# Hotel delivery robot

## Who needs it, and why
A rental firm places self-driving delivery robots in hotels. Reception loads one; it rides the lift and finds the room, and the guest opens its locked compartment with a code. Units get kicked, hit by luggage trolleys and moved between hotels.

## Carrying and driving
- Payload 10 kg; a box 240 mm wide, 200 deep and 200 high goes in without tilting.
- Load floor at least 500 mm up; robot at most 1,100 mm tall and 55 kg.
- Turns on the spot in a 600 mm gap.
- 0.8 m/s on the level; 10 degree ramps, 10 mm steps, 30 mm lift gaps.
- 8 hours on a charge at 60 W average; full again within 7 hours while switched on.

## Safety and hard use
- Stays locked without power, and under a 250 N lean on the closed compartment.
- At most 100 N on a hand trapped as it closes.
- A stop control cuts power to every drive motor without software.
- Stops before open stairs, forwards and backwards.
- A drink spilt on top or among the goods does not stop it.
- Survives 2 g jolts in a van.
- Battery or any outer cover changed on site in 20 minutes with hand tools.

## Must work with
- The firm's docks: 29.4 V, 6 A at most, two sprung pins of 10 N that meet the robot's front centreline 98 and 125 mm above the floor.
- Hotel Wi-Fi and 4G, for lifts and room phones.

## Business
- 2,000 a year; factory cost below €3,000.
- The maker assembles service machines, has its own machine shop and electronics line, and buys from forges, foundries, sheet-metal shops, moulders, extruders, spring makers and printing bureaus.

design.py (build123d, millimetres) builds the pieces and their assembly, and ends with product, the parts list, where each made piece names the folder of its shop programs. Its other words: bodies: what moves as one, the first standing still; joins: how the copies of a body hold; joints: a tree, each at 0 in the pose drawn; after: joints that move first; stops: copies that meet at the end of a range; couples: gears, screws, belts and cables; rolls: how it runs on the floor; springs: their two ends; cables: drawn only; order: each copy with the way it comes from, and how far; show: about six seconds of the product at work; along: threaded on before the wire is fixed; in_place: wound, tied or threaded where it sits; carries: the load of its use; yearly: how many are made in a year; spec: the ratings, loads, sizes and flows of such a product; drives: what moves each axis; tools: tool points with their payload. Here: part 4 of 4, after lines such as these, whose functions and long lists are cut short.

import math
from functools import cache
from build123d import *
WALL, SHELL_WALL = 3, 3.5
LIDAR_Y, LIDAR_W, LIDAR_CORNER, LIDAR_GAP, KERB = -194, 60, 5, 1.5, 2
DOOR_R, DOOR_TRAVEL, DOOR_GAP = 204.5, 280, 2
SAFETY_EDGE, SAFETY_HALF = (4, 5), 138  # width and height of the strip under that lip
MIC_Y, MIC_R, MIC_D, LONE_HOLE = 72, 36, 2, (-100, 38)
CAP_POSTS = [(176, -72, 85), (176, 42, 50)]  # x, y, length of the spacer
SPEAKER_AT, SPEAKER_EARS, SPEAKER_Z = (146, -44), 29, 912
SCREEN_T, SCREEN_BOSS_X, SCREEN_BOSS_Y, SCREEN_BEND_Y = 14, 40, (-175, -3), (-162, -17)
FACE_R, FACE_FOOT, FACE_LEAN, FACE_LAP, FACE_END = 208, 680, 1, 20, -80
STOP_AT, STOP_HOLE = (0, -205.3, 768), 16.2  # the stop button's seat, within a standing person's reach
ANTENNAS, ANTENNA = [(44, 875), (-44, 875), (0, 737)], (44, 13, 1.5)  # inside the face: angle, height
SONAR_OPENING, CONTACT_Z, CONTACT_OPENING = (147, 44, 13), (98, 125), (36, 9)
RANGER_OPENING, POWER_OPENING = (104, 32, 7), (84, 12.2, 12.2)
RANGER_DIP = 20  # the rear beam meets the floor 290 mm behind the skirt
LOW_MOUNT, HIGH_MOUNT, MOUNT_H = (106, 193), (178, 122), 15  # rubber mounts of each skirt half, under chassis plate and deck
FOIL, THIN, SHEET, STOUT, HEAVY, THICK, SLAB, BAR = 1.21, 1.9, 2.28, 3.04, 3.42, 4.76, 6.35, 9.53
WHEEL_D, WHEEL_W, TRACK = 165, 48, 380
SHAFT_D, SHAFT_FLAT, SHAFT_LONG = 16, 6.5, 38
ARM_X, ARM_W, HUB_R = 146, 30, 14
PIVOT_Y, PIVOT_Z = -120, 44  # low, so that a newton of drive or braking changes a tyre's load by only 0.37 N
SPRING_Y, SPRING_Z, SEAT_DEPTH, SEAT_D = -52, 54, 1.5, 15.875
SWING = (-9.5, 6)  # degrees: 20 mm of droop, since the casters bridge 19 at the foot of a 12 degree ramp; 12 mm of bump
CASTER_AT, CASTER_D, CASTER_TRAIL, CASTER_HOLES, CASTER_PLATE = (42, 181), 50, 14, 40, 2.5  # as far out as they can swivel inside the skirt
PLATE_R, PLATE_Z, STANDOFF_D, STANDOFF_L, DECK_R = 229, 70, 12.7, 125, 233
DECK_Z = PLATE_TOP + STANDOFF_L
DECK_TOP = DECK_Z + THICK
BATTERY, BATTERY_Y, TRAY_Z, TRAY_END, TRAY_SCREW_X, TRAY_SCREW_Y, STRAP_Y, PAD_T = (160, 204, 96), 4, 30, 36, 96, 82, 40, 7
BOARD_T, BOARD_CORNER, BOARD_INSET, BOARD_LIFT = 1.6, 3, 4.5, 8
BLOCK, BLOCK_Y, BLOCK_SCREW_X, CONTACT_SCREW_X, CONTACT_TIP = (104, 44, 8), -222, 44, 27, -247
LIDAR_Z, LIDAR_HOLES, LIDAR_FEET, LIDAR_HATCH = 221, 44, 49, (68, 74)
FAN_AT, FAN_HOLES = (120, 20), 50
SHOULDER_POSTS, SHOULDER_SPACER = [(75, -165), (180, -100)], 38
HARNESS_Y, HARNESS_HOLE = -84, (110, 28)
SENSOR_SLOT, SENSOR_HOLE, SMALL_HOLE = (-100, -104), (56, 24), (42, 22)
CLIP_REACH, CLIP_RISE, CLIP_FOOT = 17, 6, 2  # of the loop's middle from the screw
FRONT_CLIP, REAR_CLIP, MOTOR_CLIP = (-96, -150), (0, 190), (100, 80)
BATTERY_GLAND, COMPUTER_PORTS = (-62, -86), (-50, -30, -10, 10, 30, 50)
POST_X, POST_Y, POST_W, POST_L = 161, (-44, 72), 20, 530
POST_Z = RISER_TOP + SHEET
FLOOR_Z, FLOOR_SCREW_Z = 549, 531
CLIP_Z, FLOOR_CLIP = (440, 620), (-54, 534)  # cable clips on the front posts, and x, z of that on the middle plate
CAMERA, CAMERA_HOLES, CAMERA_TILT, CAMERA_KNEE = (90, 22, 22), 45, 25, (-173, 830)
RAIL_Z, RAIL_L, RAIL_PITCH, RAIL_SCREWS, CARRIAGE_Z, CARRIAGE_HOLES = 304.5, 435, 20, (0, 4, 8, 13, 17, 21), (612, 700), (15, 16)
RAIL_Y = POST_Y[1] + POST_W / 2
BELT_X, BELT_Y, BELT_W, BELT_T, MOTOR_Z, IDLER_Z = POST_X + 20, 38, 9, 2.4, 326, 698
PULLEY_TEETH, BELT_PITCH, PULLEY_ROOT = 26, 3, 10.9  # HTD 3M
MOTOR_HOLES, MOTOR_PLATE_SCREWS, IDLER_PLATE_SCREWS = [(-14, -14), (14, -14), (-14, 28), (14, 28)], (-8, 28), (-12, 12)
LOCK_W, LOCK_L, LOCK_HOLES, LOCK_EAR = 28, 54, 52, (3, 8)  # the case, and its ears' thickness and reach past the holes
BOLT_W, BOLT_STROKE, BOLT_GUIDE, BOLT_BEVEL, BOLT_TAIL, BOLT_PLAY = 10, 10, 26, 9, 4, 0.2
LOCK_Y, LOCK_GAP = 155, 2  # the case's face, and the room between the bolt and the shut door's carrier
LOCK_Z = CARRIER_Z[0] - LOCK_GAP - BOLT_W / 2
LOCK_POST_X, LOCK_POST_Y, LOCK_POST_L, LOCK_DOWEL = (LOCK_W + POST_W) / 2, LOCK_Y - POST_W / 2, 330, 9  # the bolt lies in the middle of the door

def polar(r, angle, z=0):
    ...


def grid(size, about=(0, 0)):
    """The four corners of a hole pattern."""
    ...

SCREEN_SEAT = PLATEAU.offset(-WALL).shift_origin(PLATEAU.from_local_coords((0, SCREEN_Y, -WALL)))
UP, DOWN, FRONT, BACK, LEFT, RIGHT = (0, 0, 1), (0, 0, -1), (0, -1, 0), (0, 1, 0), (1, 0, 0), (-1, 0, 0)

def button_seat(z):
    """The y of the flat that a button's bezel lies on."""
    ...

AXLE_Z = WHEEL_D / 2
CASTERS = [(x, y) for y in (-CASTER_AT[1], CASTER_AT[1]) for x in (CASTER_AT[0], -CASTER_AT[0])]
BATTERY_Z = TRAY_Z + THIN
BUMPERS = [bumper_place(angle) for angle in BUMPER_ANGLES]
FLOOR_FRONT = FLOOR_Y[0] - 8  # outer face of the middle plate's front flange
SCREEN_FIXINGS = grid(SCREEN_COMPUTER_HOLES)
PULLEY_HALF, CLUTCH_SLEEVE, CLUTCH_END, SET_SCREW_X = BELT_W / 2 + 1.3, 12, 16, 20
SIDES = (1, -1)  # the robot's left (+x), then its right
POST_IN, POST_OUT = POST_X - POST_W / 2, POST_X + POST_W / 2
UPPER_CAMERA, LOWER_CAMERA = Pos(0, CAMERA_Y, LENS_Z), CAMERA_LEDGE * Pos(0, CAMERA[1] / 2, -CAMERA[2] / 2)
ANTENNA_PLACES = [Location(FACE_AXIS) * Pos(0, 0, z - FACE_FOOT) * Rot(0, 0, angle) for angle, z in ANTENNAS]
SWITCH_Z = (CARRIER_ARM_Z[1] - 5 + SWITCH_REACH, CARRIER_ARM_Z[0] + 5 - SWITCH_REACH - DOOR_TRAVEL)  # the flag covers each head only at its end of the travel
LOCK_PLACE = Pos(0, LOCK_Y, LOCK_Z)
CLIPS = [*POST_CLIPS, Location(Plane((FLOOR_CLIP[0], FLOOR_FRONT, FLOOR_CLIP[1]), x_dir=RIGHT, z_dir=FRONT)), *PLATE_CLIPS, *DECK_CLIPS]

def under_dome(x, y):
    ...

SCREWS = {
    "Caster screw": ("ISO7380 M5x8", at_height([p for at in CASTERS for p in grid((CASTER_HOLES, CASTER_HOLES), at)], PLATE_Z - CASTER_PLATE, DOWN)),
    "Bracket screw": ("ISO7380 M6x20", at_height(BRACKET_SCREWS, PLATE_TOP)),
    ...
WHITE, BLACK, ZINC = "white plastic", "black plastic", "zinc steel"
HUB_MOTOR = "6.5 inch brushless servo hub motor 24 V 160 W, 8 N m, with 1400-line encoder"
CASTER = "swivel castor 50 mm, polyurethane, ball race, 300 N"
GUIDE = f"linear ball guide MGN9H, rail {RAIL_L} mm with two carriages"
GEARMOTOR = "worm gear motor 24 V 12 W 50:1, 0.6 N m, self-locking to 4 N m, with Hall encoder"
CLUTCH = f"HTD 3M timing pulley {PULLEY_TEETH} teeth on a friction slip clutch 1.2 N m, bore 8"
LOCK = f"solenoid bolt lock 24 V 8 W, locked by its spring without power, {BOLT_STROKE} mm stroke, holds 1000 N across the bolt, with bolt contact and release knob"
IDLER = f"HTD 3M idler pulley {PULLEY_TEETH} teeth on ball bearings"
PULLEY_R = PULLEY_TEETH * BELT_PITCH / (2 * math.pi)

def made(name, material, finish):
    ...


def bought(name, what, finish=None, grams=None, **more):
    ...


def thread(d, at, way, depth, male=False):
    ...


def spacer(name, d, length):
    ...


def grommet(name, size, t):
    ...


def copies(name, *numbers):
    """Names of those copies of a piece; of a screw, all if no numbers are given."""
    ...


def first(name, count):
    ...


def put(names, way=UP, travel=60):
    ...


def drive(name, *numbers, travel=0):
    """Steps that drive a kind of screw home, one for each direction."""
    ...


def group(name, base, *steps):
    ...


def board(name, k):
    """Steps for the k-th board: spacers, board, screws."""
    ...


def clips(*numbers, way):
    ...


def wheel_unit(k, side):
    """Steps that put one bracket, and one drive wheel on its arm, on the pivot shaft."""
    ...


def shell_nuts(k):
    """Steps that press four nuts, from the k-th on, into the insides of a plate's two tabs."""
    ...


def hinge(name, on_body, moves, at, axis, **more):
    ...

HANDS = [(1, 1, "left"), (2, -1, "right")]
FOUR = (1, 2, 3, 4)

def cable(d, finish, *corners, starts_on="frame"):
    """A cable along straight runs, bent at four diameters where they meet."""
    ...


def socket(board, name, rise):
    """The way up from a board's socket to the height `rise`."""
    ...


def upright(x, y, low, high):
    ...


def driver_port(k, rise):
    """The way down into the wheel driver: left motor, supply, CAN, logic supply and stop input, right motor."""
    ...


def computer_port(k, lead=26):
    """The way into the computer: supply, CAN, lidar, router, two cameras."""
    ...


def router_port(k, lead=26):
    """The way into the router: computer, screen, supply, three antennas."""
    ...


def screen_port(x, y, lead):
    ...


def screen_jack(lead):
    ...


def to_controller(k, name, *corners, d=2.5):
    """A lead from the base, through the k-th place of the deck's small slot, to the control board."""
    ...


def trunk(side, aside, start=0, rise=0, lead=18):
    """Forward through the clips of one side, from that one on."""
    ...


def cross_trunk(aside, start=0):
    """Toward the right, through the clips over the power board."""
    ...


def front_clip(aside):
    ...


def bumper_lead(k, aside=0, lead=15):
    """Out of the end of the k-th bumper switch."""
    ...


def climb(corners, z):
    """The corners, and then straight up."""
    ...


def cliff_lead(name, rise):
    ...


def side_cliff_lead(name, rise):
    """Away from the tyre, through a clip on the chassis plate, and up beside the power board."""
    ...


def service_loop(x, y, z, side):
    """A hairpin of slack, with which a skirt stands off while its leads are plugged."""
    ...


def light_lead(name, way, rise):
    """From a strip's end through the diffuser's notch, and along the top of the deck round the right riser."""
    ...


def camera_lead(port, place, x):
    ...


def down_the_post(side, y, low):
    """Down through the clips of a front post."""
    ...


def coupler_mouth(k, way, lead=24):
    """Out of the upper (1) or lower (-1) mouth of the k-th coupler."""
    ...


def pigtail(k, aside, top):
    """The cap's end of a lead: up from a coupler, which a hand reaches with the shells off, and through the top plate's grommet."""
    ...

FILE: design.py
def antenna_lead(k):
    """From inside the face to the router: the outer two by the posts' clips, the middle one with the cameras' leads."""
    side, port, low = 1 if k == 0 else -1, router_port(3 + k), 358 + 4 * k
    start = [(ANTENNA_PLACES[k] * Pos(polar(FACE_R - WALL - r, side * angle))).position for r, angle in ((1, 6), (4, 13))]
    if k < 2:
        way = [(side * 166, -100, 800), (side * (POST_OUT + 14), -60, 690), *down_the_post(side, -26 + 2 * side, low), (side * (POST_IN - 14), -26, low)]
    else:
        way = upright(FLOOR_CLIP[0] - CLIP_REACH + 6, FLOOR_FRONT - CLIP_RISE - 2, FLOOR_CLIP[1] + 36, low)
    return cable(2, DATA, *start, *way, (*port[0][:2], low), *port)


POWER, CONTROL, DOOR = range(3)
SUPPLY, SIGNAL, DATA = "red plastic", "grey plastic", "black rubber"
TRUNK_Z, BUMPER_Z = DECK_Z - CLIP_RISE, BUMPERS[0].position.Z
PORT_Z, ROUTER_Z, LIDAR_PLUG = DECK_TOP + 14, POST_Z + 11, Vector(0, LIDAR_Y + LIDAR_W / 2 + 8, LIDAR_Z + 12)
POWER_END = button_seat(POWER_OPENING[0]) - 18
GLAND = Vector(BATTERY_GLAND[0], BATTERY_Y + BATTERY_GLAND[1], BATTERY_Z + BATTERY[2] + 10)

# Rails, all from the power board:
#   BATTERY  25.9 V from the pack's XT60 lead, through a 30 A fuse. The dock's two leads charge it at 29.4 V, 6 A through a 10 A fuse and a diode, so the contacts are dead off the dock.
#            The control board reads the contacts' voltage, and the pack's BMS tells charge, current and temperature by CAN.
#   DRIVE    25.9 V, 24 A peak, behind the 30 A relay. It feeds the wheel driver's bridges (XT60, 4 mm2) and, by a 2 A fuse, the door board.
#            The control board first closes a small relay, which charges the driver's capacitors through 47 ohm and a resettable fuse. It closes the main relay if DRIVE rises within a second, else opens both.
#   AUX      25.9 V, through a 5 A fuse: the three converters, and the precharge.
#   12V_A    12 V, 2.5 A of 3: navigation computer, whose USB ports give 5 V to both depth cameras.
#   12V_B    12 V, 1.9 A of 3: lidar, router, control board, relay coils, and the wheel driver's logic, which so stays alive when DRIVE is cut.
#   12V_C    12 V, 1.4 A of 3: screen computer (5 V for display and microphones, amplifier for the speakers). The power button starts all three.
#   5V, 3V3  1 A and 0.2 A, made on the control board for its sensors and logic; the door board makes its own 3V3.
# The stop button has two channels. One contact breaks both relays' coils, and so cuts all three motors; the other opens the wheel driver's stop input, and the control board reads it.
# The control board then turns both relays off, so DRIVE stays dead when the button is let out, until a command from the screen. A touch of the screen, or a kick on the skirt, also halts the robot.
# Each hub motor's phases (2.5 mm2, 18 A peak), encoder and Hall sensors go by one lead to the wheel driver, which brakes and holds it, and shorts the phases on a stop.
# Staff can then push the robot away, and on a ramp it creeps down at about 0.2 m/s; it never waits on one.
# The controller keeps to 0.9 m/s and 1 m/s2 over floor that the lower camera has seen, from 0.87 m ahead, twice the way needed to stop; on a slope, to 0.4 m/s and 0.25 m/s2.
# Backward, and over floor not yet seen, it keeps to 0.2 m/s, and stops in 30 mm with 50 ms of delay. For the first 100 mm after reversing, while the casters swing round, it keeps to 0.1 m/s. The cliff sensors lead the casters by 50 mm, the rear range sensor's beam by 370.
# The door motor and its encoder go by one lead to the door board's bridge, which is limited to 0.53 A (50 N); both limit switches and the safety edge go to its inputs.
# The door shuts its last 60 mm slowly, and reverses if the edge is pressed or its lead breaks. The limit switches find it again after its clutch has slipped.
# The lock's coil (24 V, 0.36 A) and its bolt contact go by one lead to the door board's low-side switch and an input. Without current the bolt is out, so a stop or a flat pack leaves the bin locked.
# To open, the motor first lifts the door against its buffers, which frees the bolt; the coil draws it over the top 70 mm of the travel, both ways. The robot sets off only with the door shut and the bolt out.
# Bumper switches (the three of each skirt half in series), cliff and range sensors go to the control board's inputs; its transistors switch the light strips and the fan.
# The cap's three leads end in couplers on the front posts, which are unplugged before it is lifted.
# A plated mounting hole of the power board ties ground to the chassis plate, and so to the whole frame, at one point, by copper that bears the main fuse's current.
# CAN joins computer, control board, battery, wheel driver and door board; Ethernet joins lidar, computer, router and screen computer.
# Sockets of one kind on a board have the same voltage on the same pins.
CABLES = [
    cable(8, SUPPLY, GLAND, (GLAND.X, GLAND.Y, 182), *socket(POWER, "battery", 182)[::-1]),
    cable(3, SIGNAL, GLAND + (5, 0, 0), (GLAND.X + 8, GLAND.Y, 156), *socket(POWER, "battery CAN", 156)[::-1]),
    cable(8, SUPPLY, *socket(POWER, "wheels", 160), *trunk(1, -4, 1, lead=30)[::-1], *driver_port(1, 170)),
    cable(3, SIGNAL, *socket(POWER, "driver logic", 184), *trunk(1, 2, 1, -2, 30)[::-1], *driver_port(3, 184)),
    *(
        cable(
            7, DATA, (side * (TRACK / 2 - WHEEL_W / 2 - SHAFT_LONG + 4), 0, AXLE_Z), *upright(side * 104, 0, AXLE_Z, 160),
            *((side * MOTOR_CLIP[0], MOTOR_CLIP[1] + y, TRUNK_Z) for y in (-30, 34)), *driver_port(port, 160), starts_on="cradle",
        )
        for side, port in ((1, 0), (-1, 4))
    ),
    *(
        cable(3, finish, (-CONTACT_SCREW_X - 5, BLOCK_Y - FOIL - 1, z), (-62, BLOCK_Y - 4, z), *service_loop(-62, -208, z + 12, 1)[:3], *socket(POWER, "dock", z + 12)[::-1])
        for z, finish in zip(CONTACT_Z, (DATA, SUPPLY))
    ),
    cable(
        3.5, SIGNAL, (0, STOP_AT[1] + 26, STOP_AT[2]), (0, -163, STOP_AT[2]), (40, -163, STOP_AT[2]), (40, -168, 708), (-70.2, -172, 708),
        *upright(-70.2, FLOOR_FRONT - 8.2, 570, 350), *upright(31, HARNESS_Y - 7, 350, 165), *socket(POWER, "stop", 165)[::-1],
    ),
    cable(3, SIGNAL, (0, POWER_END, POWER_OPENING[0]), (0, 213, POWER_OPENING[0]), *service_loop(0, 213, 141, 1), *trunk(1, 5.5, 0, -2), (76, -104, 182), *socket(POWER, "switch", 182)[::-1]),
    cable(5, SUPPLY, *socket(POWER, "computer", 180), *upright(-46, HARNESS_Y, 180, PORT_Z), *computer_port(0, 14)),
    cable(4, SUPPLY, *socket(POWER, "lidar", 176), *upright(-20, HARNESS_Y - 7, 176, LIDAR_PLUG.Z), LIDAR_PLUG + (-7, 18, 0), LIDAR_PLUG + (-7, 0, 0)),
    cable(4, SUPPLY, *socket(POWER, "router", 170), *upright(-36, HARNESS_Y - 7, 170, ROUTER_Z), *router_port(2)),
    cable(4, SUPPLY, *socket(POWER, "screen", 176), *upright(22, HARNESS_Y - 7, 176, 346), (-177, -66, 346), *down_the_post(-1, -33, 400)[::-1], *coupler_mouth(1, -1)[::-1]),
    cable(4, SUPPLY, *pigtail(1, -8, 891), (-110, -24, 891), *screen_port(40, -12, 28)),
    cable(4, SUPPLY, *socket(POWER, "door", 176), *upright(40, HARNESS_Y - 7, 176, 340), *socket(DOOR, "supply", 340)[::-1]),
    cable(2.5, SIGNAL, *bumper_lead(1), (76, -205, BUMPER_Z), (-30, -205, BUMPER_Z), (-66, -194, BUMPER_Z), *bumper_lead(0, 3, 22)[::-1]),
    cable(2.5, SIGNAL, *bumper_lead(2), *bumper_lead(0, -3, 24)[::-1]),
    cable(2.5, SIGNAL, *climb(bumper_lead(3), TRUNK_Z), *((x, REAR_CLIP[1], TRUNK_Z) for x in (40, -66)), *bumper_lead(5, 3, 20)[::-1]),
    cable(2.5, SIGNAL, *climb(bumper_lead(4), TRUNK_Z), *bumper_lead(5, -3, 24)[::-1]),
    to_controller(0, "right cliff", *side_cliff_lead("right", 170)),
    to_controller(2, "front bumper", *bumper_lead(0, 0, 26), *upright(-104, -198, BUMPER_Z, 180), *front_clip(-5)),
    to_controller(4, "front cliff", *cliff_lead("front", 86), (-20, -207, 86), (-80, -206, 88), *upright(-98, -190, 92, 180), *front_clip(0)),
    to_controller(6, "front range", (0, -232, SONAR_OPENING[0]), *service_loop(0, -210, SONAR_OPENING[0], 1), (-60, -180, 164), *front_clip(5)),

    to_controller(10, "left cliff", *side_cliff_lead("left", TRUNK_Z), *cross_trunk(0)),
    to_controller(8, "status", *socket(POWER, "status", TRUNK_Z), *cross_trunk(-5), d=3.5),
    to_controller(11, "supply", *socket(POWER, "control", 186), *cross_trunk(5, 1), d=3),
    to_controller(3, "rear bumper", *bumper_lead(5, 0, 28), *trunk(-1, -5.5)),
    to_controller(5, "rear cliff", *cliff_lead("rear", 88), *upright(-60, 214, 88, 164), *trunk(-1, -2)),
    to_controller(7, "rear range", (0, 232, RANGER_OPENING[0]), (0, 217, RANGER_OPENING[0]), *service_loop(-12, 208, 176, -1), *trunk(-1, 1.5)),
    to_controller(9, "wheel CAN", *driver_port(2, TRUNK_Z)[::-1], *trunk(-1, 5, 1), d=3),
    light_lead("front light", -1, 252),
    light_lead("rear light", 1, 256),
    cable(2.5, SIGNAL, (FAN_AT[0] - 20, FAN_AT[1] + 30, DECK_TOP + 7), (FAN_AT[0] - 20, 82, DECK_TOP + 7), (-100, 82, 234), *socket(CONTROL, "fan", 234)[::-1]),
    cable(3, SIGNAL, *socket(CONTROL, "computer CAN", 262), *upright(COMPUTER_PORTS[1], -68, 262, PORT_Z), computer_port(1)[1]),
    cable(3, SIGNAL, *socket(CONTROL, "door CAN", 272), *upright(-6, HARNESS_Y + 7, 272, 334), *socket(DOOR, "CAN", 334)[::-1]),
    cable(5, DATA, LIDAR_PLUG + (6, 0, 0), LIDAR_PLUG + (6, 36, 0), *computer_port(2)),
    cable(5, DATA, *computer_port(3, 38)[::-1], (COMPUTER_PORTS[3], HARNESS_Y + 4, ROUTER_Z + 6), *router_port(0)),
    cable(5, DATA, *router_port(1, 42)[::-1], (-120, -22, 345), *down_the_post(-1, -23, 345)[::-1], *coupler_mouth(2, -1)[::-1]),
    cable(5, DATA, *pigtail(2, 2, 893), (-100, -6, 897), *screen_jack(64)),
    camera_lead(4, LOWER_CAMERA, -67),
    camera_lead(5, UPPER_CAMERA, -74),
    *map(antenna_lead, range(len(ANTENNAS))),
    cable(2.5, SIGNAL, *socket(DOOR, "edge", 372), *down_the_post(1, -30, 372)[::-1], *coupler_mouth(0, -1)[::-1]),
    cable(2.5, SIGNAL, *pigtail(0, 0, 852), (164, 44, 852), (160, 104, 845), (148, 126, 838), (SAFETY_HALF, 133, 835.5)),
    cable(4, DATA, *socket(DOOR, "motor", 455), *upright(POST_OUT - 14, BELT_Y, 455, MOTOR_Z + 102)),
    cable(3.5, SIGNAL, *upright(0, LOCK_Y - LOCK_L + 8, LOCK_Z - LOCK_W / 2, 352), (90, 56, 352), *socket(DOOR, "lock", 352)[::-1]),
    cable(3, SIGNAL, *upright(-POST_OUT - 2, POST_Y[1], SWITCH_Z[0] + 5, 710), *upright(-POST_OUT - 2, 32, 710, 340), *socket(DOOR, "shut", 340)[::-1]),
    cable(3, SIGNAL, *upright(-POST_OUT - 2, POST_Y[1], SWITCH_Z[1] - 5, 332), (-POST_OUT - 2, 44, 332), *socket(DOOR, "open", 332)[::-1]),
    cable(2, SIGNAL, (SPEAKER_AT[0] - 12, SPEAKER_AT[1], SPEAKER_Z - 8), (100, SPEAKER_AT[1], SPEAKER_Z - 8), *screen_port(-40, 12, 16)),
    cable(2, SIGNAL, (12 - SPEAKER_AT[0], SPEAKER_AT[1], SPEAKER_Z - 8), (-60, SPEAKER_AT[1], SPEAKER_Z - 8), *screen_port(-40, -12, 24)),
    cable(3, DATA, (under_dome(0, MIC_Y) * Pos(0, -30, -5)).position, (0, 20, 898), *screen_port(0, 28, 18)),
    cable(1, SIGNAL, *((Location(SCREEN_SEAT) * Pos(66, -28, -SCREEN_T - out)).position for out in (0, 24)), *screen_port(0, -28, 9)),  # the display's flat cable
]

product = {
    "name": "Hotel delivery robot",
    "yearly": 2000,
    "pieces": dict([
        *(made(name, "ABS", WHITE) for name in ("Front shell", "Rear shell", "Lower panel", "Shoulder cover", "Front skirt", "Rear skirt")),
        *(made(name, "PC-ABS", BLACK) for name in ("Top cap", "Face panel", "Cargo door", "Side strip")),
        made("Sensor window", "PC", "#16161c plastic"),  # dyed black, clear to infrared
        made("Light diffuser", "acrylic", "#eef2ff plastic"),  # opal
        *(made(name, "ABS", "dark grey plastic") for name in ("Bin", "Bin wall")),
        made("Contact block", "PC-ABS V0", BLACK),
        *(made(name, "mild steel S235", ZINC) for name in ("Chassis plate", "Deck", "Clamp plate", "Riser", "Door carrier")),
        *(made(name, "steel DC01", ZINC) for name in (
            "Battery tray", "Battery strap", "Lidar bracket", "Lower plate", "Middle plate", "Top plate", "Camera bracket", "Screen bracket", "Motor plate", "Idler plate")),
        made("Swing arm", "aluminium A380", "aluminium"),
        *(made(name, "aluminium 6063-T6", "aluminium") for name in ("Post", "Lock post")),
        made("Door track", "aluminium 6063-T6", "black anodised aluminium"),
        made("Pivot shaft", "stainless steel 303", "stainless steel"),
        made("Standoff", "free-cutting steel 11SMnPb30", ZINC),
        *(made(name, "aluminium 6061-T6", "aluminium") for name in ("Pivot bracket", "Spring seat")),
        made("Suspension spring", "spring steel", "blackened steel"),
        made("Rubber stop", "rubber NBR", "black rubber"),
        *(made(name, "foam", "black foam") for name in ("Strap pad", "Lidar seal")),
        made("Charge contact", "brass C260", "nickel"),
        *(made(name, "FR4", "green") for name in ("Power board", "Control board", "Door board")),
        bought("Wheel stator", HUB_MOTOR, "steel", 1500),
        bought("Wheel rotor", HUB_MOTOR, "aluminium", 1100),
        bought("Tyre", HUB_MOTOR, "black rubber", 400, material="TPU"),
        bought("Caster plate", CASTER, ZINC, 110),
        bought("Caster fork", CASTER, ZINC, 80),
        bought("Caster wheel", CASTER, "dark grey plastic", 60),
        bought("Pivot bush", "flanged polymer plain bearing 16x18x12", "dark grey plastic", 1.3, material="PA6"),
        bought("Battery", "lithium-ion battery pack 7S 25.9 V 20.8 Ah 30 A, with protection board (BMS) and thermistor, sealed, XT60 lead and CAN lead", "blue plastic", 4500),
        bought("Wheel driver", "two-channel servo motor driver 24 V, 2 x 15 A (30 A peak), CAN, with separate 12 V logic supply, stop input, brake chopper and normally closed short-circuit brake", "black paint", 430),
        bought("Navigation computer", "fanless computer 12 V 25 W", "dark grey paint", 1100),
        bought("Router", "4G and Wi-Fi router 12 V 4 W", "dark grey paint", 220),
        bought("Screen computer", "Android board 12 V 6 W with audio amplifier", "green", 70),
        bought("Touch screen", "8 inch 4:3 touch display 5 V 3 W", "#35597d plastic", 330, threads=[thread(3, (x, y, -SCREEN_T), UP, 7) for x, y in SCREEN_FIXINGS]),
        bought("Speaker", "speaker 40 mm 4 ohm 3 W", BLACK, 30),
        bought("Microphone array", "seven-microphone array module, USB 5 V, on a foam gasket", "green", 20),
        bought("Grille membrane", "self-adhesive waterproof acoustic membrane", "black fabric", 1),
        bought("Antenna", "self-adhesive flexible antenna with coaxial lead", BLACK, 3),
        bought("Fan", "fan 60 x 15 mm 12 V 1.5 W", BLACK, 45),
        bought("Lidar", "laser scanner 270 degrees 25 m, 12 V 4 W, Ethernet, IP65", BLACK, 250, threads=[thread(3, (x, y, 0), UP, 6) for x, y in grid((LIDAR_HOLES, 30))]),
        bought("Depth camera", "depth camera, USB 5 V 2.4 W", BLACK, 70, threads=[
            thread(3, (side * CAMERA_HOLES / 2, y, z), way, 5.5) for side in SIDES for y, z, way in ((0, 0, FRONT), (-CAMERA[1] / 2, CAMERA[2] / 2, DOWN))]),
        bought("Front ultrasonic sensor", "ultrasonic range sensor 5 V", "grey plastic", 20),
        bought("Rear range sensor", f"infrared time-of-flight range sensor 5 V, 1 m, beam {RANGER_DIP} degrees down", BLACK, 10),
        bought("Cliff sensor", "infrared cliff sensor 5 V", BLACK, 5),
        bought("Bumper switch", "microswitch 5 A with long leaf lever", BLACK, 7),
        bought("Safety edge", "self-adhesive pressure-sensitive safety edge 4 x 5 mm, 10 N, with 8k2 end resistor", "black rubber", 9, material="TPE"),
        bought("Limit switch", "flat inductive proximity switch 27 x 10 x 6, top sensing, 3 mm range, NPN open collector, 10 to 30 V", "yellow plastic", 5),
        bought("Light strip", "self-adhesive RGB LED strip 12 V 4 W, 700 mm", "white plastic", 20),
        bought("Stop button", "latching flush stop switch 16 mm, two NC contacts, 3 A, with plug-in socket", "red plastic", 20, threads=[thread(16, (0, 0, 0), DOWN, 12, True)]),
        bought("Power button", "latching flush push switch 12 mm, 2 A, with plug-in socket", BLACK, 10, threads=[thread(12, (0, 0, 0), DOWN, 12, True)]),
        bought("Stop button nut", "panel nut M16x1", "nickel", 2.5, threads=[thread(16, (0, 0, 0), UP, 3)]),
        bought("Power button nut", "panel nut M12x1", "nickel", 1.2, threads=[thread(12, (0, 0, 0), UP, 3)]),
        bought("Rubber mount", "rubber bobbin mount 15 x 15, M4 x 6 stud and M4 nut", "black rubber", 7, threads=[thread(4, (0, 0, 0), UP, 6, True), thread(4, (0, 0, -MOUNT_H), UP, 6.5)]),
        grommet("Deck grommet", HARNESS_HOLE, THICK),
        grommet("Frame grommet", HARNESS_HOLE, SHEET),
        grommet("Sensor grommet", SENSOR_HOLE, THICK),
        grommet("Top grommet", SMALL_HOLE, SHEET),
        bought("Cable clip", "screw-mount snap-in nylon cable clip 16 x 8", BLACK, 1.5, material="PA6"),
        bought("Lead coupler", "screw-mount keyed two-pole connector 5 A", BLACK, 3),
        bought("Network coupler", "screw-mount RJ45 Ethernet connector, socket to socket", BLACK, 9),
        bought("Door rail", GUIDE, "steel", 165),
        bought("Carriage", GUIDE, "steel", 26, threads=[thread(3, (x, 10, z), FRONT, 3.5) for x, z in grid(CARRIAGE_HOLES)]),
        bought("Door motor", GEARMOTOR, "aluminium", 330, threads=[thread(4, (0, y, z), RIGHT, 8) for y, z in MOTOR_HOLES]),
        bought("Door motor shaft", GEARMOTOR, "steel", 15),
        bought("Drive pulley", CLUTCH, "aluminium", 12),
        bought("Slip clutch", CLUTCH, "steel", 45, threads=[thread(4, (SET_SCREW_X, 0, 10), DOWN, 6.5)]),
        bought("Idler pulley", IDLER, "aluminium", 12),
        bought("Idler sleeve", IDLER, "steel", 6),
        bought("Door belt", f"HTD 3M timing belt {BELT_W} x {2 * (IDLER_Z - MOTOR_Z) + PULLEY_TEETH * BELT_PITCH}", "black rubber", 18, material="rubber"),
        bought("Belt clamp", "HTD 3M toothed belt clamp", "aluminium", 9),
        bought("Door lock", LOCK, ZINC, 140),
        bought("Lock bolt", LOCK, "steel", 35),
        bought("Slot nut M5", "slot nut M5 with spring ball, for 6 mm slot", ZINC, 2, threads=[thread(5, (0, 0, -0.6), DOWN, 4.6)]),
        bought("Slot nut M3", "slot nut M3 with spring ball, for 6 mm slot", ZINC, 2, threads=[thread(3, (0, 0, -0.6), DOWN, 4.6)]),
        spacer("Board spacer", 3, BOARD_LIFT),
        spacer("Shoulder spacer", 4, SHOULDER_SPACER),
        spacer("Long cap spacer", 4, CAP_POSTS[0][2]),
        spacer("Short cap spacer", 4, CAP_POSTS[1][2]),
        bought("Door buffer", "FOOT 12x6"),
        bought("Insert", "INSERT M4x8"),
        bought("Riser nut", "CLINCH M6"),
        bought("Idler nut", "CLINCH M5"),
        *(bought(name, "CLINCH M4") for name in ("Bin nut", "Shell nut", "Track nut", "Face nut")),
        *(bought(name, "CLINCH M3") for name in ("Board nut", "Clip nut")),
        bought("Dowel", "slotted spring pin 6 x 10, ISO 8752", "blackened steel", 1.4, material="spring steel"),
        bought("Cross pin", "slotted spring pin 6 x 26, ISO 8752", "blackened steel", 3.6, material="spring steel"),
        bought("Pulley set screw", "ISO4026 M4x6"),
        *(bought(name, standard) for name, (standard, _) in SCREWS.items()),
    ]),
    "bodies": {
        "frame": ["Chassis plate-1"],
        "cradle": ["Pivot shaft-1", *(copy for name in ("Swing arm", "Cross pin", "Clamp plate", "Wheel stator") for copy in first(name, 2)), *copies("Clamp screw")],
        **{f"{hand} wheel": [f"Wheel rotor-{k}", f"Tyre-{k}"] for k, _, hand in HANDS},
        **{f"caster fork {k}": [f"Caster fork-{k}"] for k in FOUR},
        **{f"caster wheel {k}": [f"Caster wheel-{k}"] for k in FOUR},
        "door": ["Cargo door-1", "Door carrier-1", *first("Carriage", 4), "Belt clamp-1", *copies("Door screw"), *copies("Carriage screw"), *copies("Belt clamp screw")],
        "drive pulley": ["Door motor shaft-1", "Drive pulley-1", "Slip clutch-1", "Pulley set screw-1"],
        "idler": ["Idler pulley-1"],
        "bolt": ["Lock bolt-1"],
    },
    "joins": [
        *([f"Pivot bush-{k}", f"Pivot bracket-{k}", "press"] for k in (1, 2)),
        *([f"Cross pin-{k}", name, "press"] for k in (1, 2) for name in (f"Swing arm-{k}", "Pivot shaft-1")),
        *([f"Rubber stop-{k}", "Chassis plate-1", "glue"] for k in (1, 2)),
        *([f"Rubber stop-{k + 2}", f"Spring seat-{k}", "glue"] for k in (1, 2)),
        ["Bin wall-1", "Bin-1", "glue"],
        *([f"Strap pad-{k}", "Battery tray-1" if k > 1 else "Battery strap-1", "glue"] for k in (1, 2, 3)),
        *([name, "Deck-1", "press"] for name in first("Riser nut", 6) + first("Dowel", 3)),
        *([name, "Lower plate-1", "press"] for name in first("Board nut", 8)),
        *([name, "Middle plate-1", "press"] for name in first("Bin nut", 2) + first("Track nut", 2) + first("Shell nut", 4) + ["Clip nut-1"]),
        *([name, "Top plate-1", "press"] for name in copies("Shell nut", 5, 6, 7, 8) + first("Face nut", 4)),
        ["Idler nut-1", "Idler plate-1", "press"],
        *([name, "Deck-1", "snap"] for name in ("Deck grommet-1", "Sensor grommet-1")),
        ["Frame grommet-1", "Lower plate-1", "snap"],
        *([name, "Top plate-1", "snap"] for name in first("Top grommet", 2)),
        # The knurled inserts are melted in, not pressed cold
        *([f"Insert-{k}", "Shoulder cover-1", "press"] for k in FOUR),
        *([f"Insert-{k + 4}", "Top cap-1", "press"] for k in FOUR),
        # From here on, as for the strap's pad, glue is adhesive tape, which peels off for service
        *([f"Light strip-{k}", f"Light diffuser-{k}", "glue"] for k in (1, 2)),
        *([f"Door buffer-{k}", "Middle plate-1" if k < 3 else "Deck-1", "glue"] for k in FOUR),
        *([name, "Top cap-1", "glue"] for name in ("Touch screen-1", "Microphone array-1", "Safety edge-1", *first("Grille membrane", 2))),
        ["Lidar seal-1", "Shoulder cover-1", "glue"],
        *([f"Side strip-{k}", shell, "glue"] for k in (1, 2) for shell in ("Front shell-1", "Rear shell-1")),
        *([name, "Face panel-1", "glue"] for name in ("Sensor window-1", *first("Antenna", 3))),
        ["Front ultrasonic sensor-1", "Front skirt-1", "glue"],
        ["Rear range sensor-1", "Rear skirt-1", "glue"],
    ],
    "joints": [
        hinge("suspension", "frame", "cradle", (0, PIVOT_Y, PIVOT_Z), LEFT, range=list(SWING)),
        *(hinge(f"{hand} wheel", "cradle", f"{hand} wheel", (side * TRACK / 2, 0, AXLE_Z), LEFT) for _, side, hand in HANDS),
        *(hinge(f"caster swivel {k}", "frame", f"caster fork {k}", (x, y, PLATE_Z - 10), UP) for k, (x, y) in zip(FOUR, CASTERS)),
        *(hinge(f"caster wheel {k}", f"caster fork {k}", f"caster wheel {k}", (x, y + CASTER_TRAIL, CASTER_D / 2), LEFT) for k, (x, y) in zip(FOUR, CASTERS)),
        {"name": "door", "type": "slide", "on": "frame", "moves": "door", "at": [POST_X, RAIL_Y + 4, sum(CARRIAGE_Z) / 2], "axis": list(DOWN), "range": [0, DOOR_TRAVEL], "after": {"bolt": BOLT_STROKE}},
        {"name": "bolt", "type": "slide", "on": "frame", "moves": "bolt", "at": list(LOCK_PLACE.position), "axis": list(FRONT), "range": [0, BOLT_STROKE]},
        hinge("drive pulley", "frame", "drive pulley", (BELT_X, BELT_Y, MOTOR_Z), LEFT),
        hinge("idler", "frame", "idler", (BELT_X, BELT_Y, IDLER_Z), LEFT),
    ],
    "stops": [
        *({"joint": "suspension", "at": end, "between": [f"Swing arm-{k}", f"Rubber stop-{k + 2 * i}"]} for k in (1, 2) for i, end in enumerate(SWING)),
        {"joint": "door", "at": 0, "between": ["Door carrier-1", "Door buffer-1"]},
        {"joint": "door", "at": DOOR_TRAVEL, "between": ["Door carrier-1", "Door buffer-3"]},
        *({"joint": "bolt", "at": end, "between": ["Lock bolt-1", "Door lock-1"]} for end in (0, BOLT_STROKE)),
    ],
    "couples": [
        # The motor turns the pulley, and the belt pulls the door by its clamp, 78 mm a turn; the pulley is named as the follower
        {"follows": "drive pulley", "drive": "door", "ratio": -math.degrees(1 / PULLEY_R), "between": ["Drive pulley-1", "Belt clamp-1"], "belt": "Door belt-1"},
        {"follows": "idler", "drive": "drive pulley", "between": ["Idler pulley-1", "Drive pulley-1"], "belt": "Door belt-1"},
    ],
    "springs": [{"copy": f"Suspension spring-{k}", "from": ["cradle", [side * ARM_X, SPRING_Y, SPRING_Z]], "to": ["frame", [side * ARM_X, SPRING_Y, DECK_Z]]} for k, side, _ in HANDS],
    "drives": [
        *({"joint": f"{hand} wheel", "by": [f"Wheel stator-{k}", f"Wheel rotor-{k}"], "rated": 8, "peak": 15, "speed": 1200} for k, _, hand in HANDS),
        {"joint": "door", "by": ["Door motor-1", "Door motor shaft-1"], "rated": 47, "peak": 50, "speed": 109},
        {"joint": "bolt", "by": ["Door lock-1", "Lock bolt-1"], "rated": 3, "peak": 3, "speed": 100},
    ],
    "rolls": {"along": list(FRONT), "wheels": [*([f"{hand} wheel", f"Tyre-{k}"] for k, _, hand in HANDS), *([f"caster wheel {k}", f"Caster wheel-{k}"] for k in FOUR)]},
    "tools": [{"on": "Bin-1", "at": [0, -20, FLOOR_Z + WALL], "payload_kg": 10}],
    "carries": [{"on": ["Bin-1"], "newtons": 98}],
    "cables": CABLES,
    "order": [
        {"put": ["Chassis plate-1"]},
        *(put([f"Caster plate-{k}", f"Caster fork-{k}", f"Caster wheel-{k}"], DOWN, 30) for k in FOUR), *drive("Caster screw"),
        put(first("Cliff sensor", 4), DOWN, 30), *drive("Cliff sensor screw"), put(first("Rubber mount", 4), DOWN, 15), put(first("Rubber stop", 2), DOWN, 15),
        put(first("Bumper switch", 5), UP, 20), *drive("Bumper switch screw", *range(1, 11)), *clips(6, 7, way=UP),
        group("cradle", "Pivot shaft-1", *wheel_unit(1, 1), *wheel_unit(2, -1)), put("@cradle", DOWN, 170), *drive("Bracket screw"), put(first("Suspension spring", 2), UP, 70),
        group("strap", "Battery strap-1", put("Strap pad-1", DOWN, 60)), put("@strap", UP, 110), *drive("Strap screw"),
        put("Wheel driver-1"), *drive("Driver screw"),
        *board("Power board", POWER),
        group(
            "deck", "Deck-1", put(first("Riser nut", 6), DOWN, 10), put(first("Dowel", 3), UP, 15), put(["Deck grommet-1", "Sensor grommet-1"], UP, 15), put(copies("Door buffer", 3, 4), UP, 15),
            put("Bumper switch-6", DOWN, 20), *drive("Bumper switch screw", 11, 12), put(copies("Rubber mount", 5, 6, 7, 8), DOWN, 15), *clips(*range(8, len(CLIPS) + 1), way=DOWN),
            put(first("Standoff", 6) + first("Spring seat", 2), DOWN, 20), *drive("Deck screw"), put(copies("Rubber stop", 3, 4), DOWN, 15),
            *board("Control board", CONTROL), put("Navigation computer-1"), *drive("Computer screw"), put("Fan-1"), *drive("Fan screw"),
            *(step for k in (1, 2) for step in (group(f"ring {k}", f"Light diffuser-{k}", put(f"Light strip-{k}", DOWN, 30)), put(f"@ring {k}"))), *drive("Ring screw"),
            group("shoulder", "Shoulder cover-1", put(first("Insert", 4), DOWN, 25), put(first("Shoulder spacer", 4), DOWN, 20), put("Lidar seal-1", DOWN, 30)),
            put("@shoulder", UP, 100), *drive("Shoulder screw"),
            group("lidar", "Lidar-1", put("Lidar bracket-1", DOWN, 20), *drive("Lidar screw")), put("@lidar", DOWN, 90), *drive("Lidar bracket screw"),
            group("lock", "Lock post-1", put(copies("Slot nut M5", 9, 10, 11), UP, 90), put(["Door lock-1", "Lock bolt-1"], RIGHT, 20), *drive("Lock screw")),
            put("@lock", UP, 20), *drive("Lock post screw"),
        ),
        put("@deck", UP, 150), *drive("Standoff screw"),
        group(
            "body frame", "Lower plate-1", put(first("Board nut", 8), DOWN, 10), put("Frame grommet-1", UP, 15),
            put(first("Riser", 2), DOWN, 20), put(first("Post", 4), UP, 40), *drive("Post screw"),
            *board("Door board", DOOR), put("Router-1"), *drive("Router screw"),
            put(first("Slot nut M5", 8), UP, 540), put(first("Slot nut M3", 21), UP, 540),
            group(
                "floor", "Middle plate-1", put(first("Bin nut", 2), DOWN, 10), *shell_nuts(1), put("Track nut-1", RIGHT, 10), put("Track nut-2", LEFT, 10),
                put("Clip nut-1", BACK, 10), put(first("Door buffer", 2), DOWN, 30),
            ),
            put("@floor", UP, 400), *drive("Middle plate screw"),
            *clips(1, 2, way=LEFT), *clips(3, 4, way=RIGHT), *clips(5, way=FRONT),
            put("Lead coupler-1", LEFT, 15), put(["Lead coupler-2", "Network coupler-1"], RIGHT, 15), *drive("Coupler screw"),
            *(put([f"Door rail-{k}", *copies("Carriage", 2 * k - 1, 2 * k)], BACK, 90) for k in (1, 2)), *drive("Rail screw"),
            put(first("Limit switch", 2), RIGHT, 60), *drive("Limit switch screw"),
            group(
                "door drive", ["Door motor-1", "Door motor shaft-1"], put("Motor plate-1", LEFT, 30), *drive("Motor screw"),
                put(["Drive pulley-1", "Slip clutch-1"], LEFT, 35), put("Pulley set screw-1", UP, 10),
            ),
            put("@door drive", LEFT, 90), *drive("Drive plate screw", 1, 2),
            {"put": ["Door carrier-1"], "path": [[0, 5, 0], [0, 0, -22], [0, 125, 0]]}, *drive("Carriage screw"),
            group("top", "Top plate-1", *shell_nuts(5), put(first("Face nut", 4), BACK, 10), put(first("Top grommet", 2), UP, 15)), put("@top", UP, 130), *drive("Top plate screw"),
            group("lower camera", "Camera bracket-1", put("Depth camera-2", DOWN, 30), *drive("Lower camera screw")), put("@lower camera", DOWN, 30),
            put("Depth camera-1", FRONT, 40), *drive("Upper camera screw"),
        ),
        put("@body frame", UP, LOCK_POST_L + 10), *({"put": copies("Riser screw", k, k + 2, k + 4), "path": [[0, 0, 160], [side * 90, 0, 0]]} for k, side, _ in HANDS),
        *drive("Lock tab screw"),
        group("bin", "Bin-1", put("Bin wall-1", BACK, 120)), put("@bin", BACK, 380), *drive("Bin screw"),
        put("Cargo door-1", BACK, 150), *drive("Door screw", travel=30),
        put("Door track-1", LEFT, 60), put("Door track-2", RIGHT, 60), *drive("Lower track screw"), *drive("Upper track screw"),
        group(
            "cap", "Top cap-1", put(copies("Insert", 5, 6, 7, 8), DOWN, 100), put(["Microphone array-1", "Safety edge-1", *first("Grille membrane", 2)], DOWN, 110),
            put(first("Speaker", 2), DOWN, 110), *drive("Speaker screw"), put("Touch screen-1", DOWN, 150),
            put("Screen bracket-1", DOWN, 150), *drive("Screen bracket screw"), put("Screen computer-1", DOWN, 150), *drive("Screen computer screw"),
            put(first("Long cap spacer", 2) + first("Short cap spacer", 2), DOWN, 100),
        ),
        put("@cap", UP, 140), *drive("Cap screw"),
        group("idler", "Idler plate-1", put("Idler nut-1", RIGHT, 10), put(["Idler pulley-1", "Idler sleeve-1"], LEFT, 25), *drive("Idler screw")),
        put("@idler", LEFT, 60), *drive("Drive plate screw", 3, 4),
        {"put": ["Door belt-1"], "in_place": "wound"},  # looped over both pulleys while the idler is slack
        put("Belt clamp-1", LEFT, 50), *drive("Belt clamp screw"),
        # Battery and skirts are plugged in while the base is still open; the body's shells, which cover the control board, go on last.
        group("battery", "Battery tray-1", put("Strap pad-2", FRONT, 30), put("Strap pad-3", BACK, 30), put("Battery-1", UP, 60)), put("@battery", DOWN, 140), *drive("Tray screw"),
        group(
            "front skirt", "Front skirt-1", put("Front ultrasonic sensor-1", BACK, 40),
            group("contacts", "Contact block-1", put(first("Charge contact", 2), FRONT, 20), *drive("Contact screw")), put("@contacts", BACK, 60), *drive("Block screw"),
        ),
        put("@front skirt", FRONT, 260),
        group(
            "rear skirt", "Rear skirt-1", put("Rear range sensor-1", FRONT, 40), put("Power button-1", BACK, 35), put("Power button nut-1", FRONT, 35),
        ),
        put("@rear skirt", BACK, 260), *drive("Skirt screw"),
        group(
            "face", "Face panel-1", put(["Sensor window-1", *first("Antenna", 3)], BACK, 70), put("Stop button-1", FRONT, 35), put("Stop button nut-1", BACK, 35),
        ),
        put("@face", FRONT, 130), *drive("Face screw", travel=30),
        group("rear shell", "Rear shell-1", put("Lower panel-1", FRONT, 220), *drive("Panel screw")), put("@rear shell", BACK, 260),
        put("Front shell-1", FRONT, 260), *drive("Shell screw"), put("Side strip-1", LEFT, 20), put("Side strip-2", RIGHT, 20),
    ],
    "show": [
        {"light": True, "seconds": 0.3},
        {"move": {"roll": 600}, "seconds": 1.5},
        {"move": {"bolt": BOLT_STROKE}, "seconds": 0.2},
        {"move": {"door": DOOR_TRAVEL}, "seconds": 2.6},
        {"move": {"door": 0}, "seconds": 2.6},
        {"move": {"bolt": 0}, "seconds": 0.2},
    ],
    "spec": {"size": [500, 500, 970], "grams": 47000, "volts": 25.9, "watts": 60, "run_hours": 8},
}
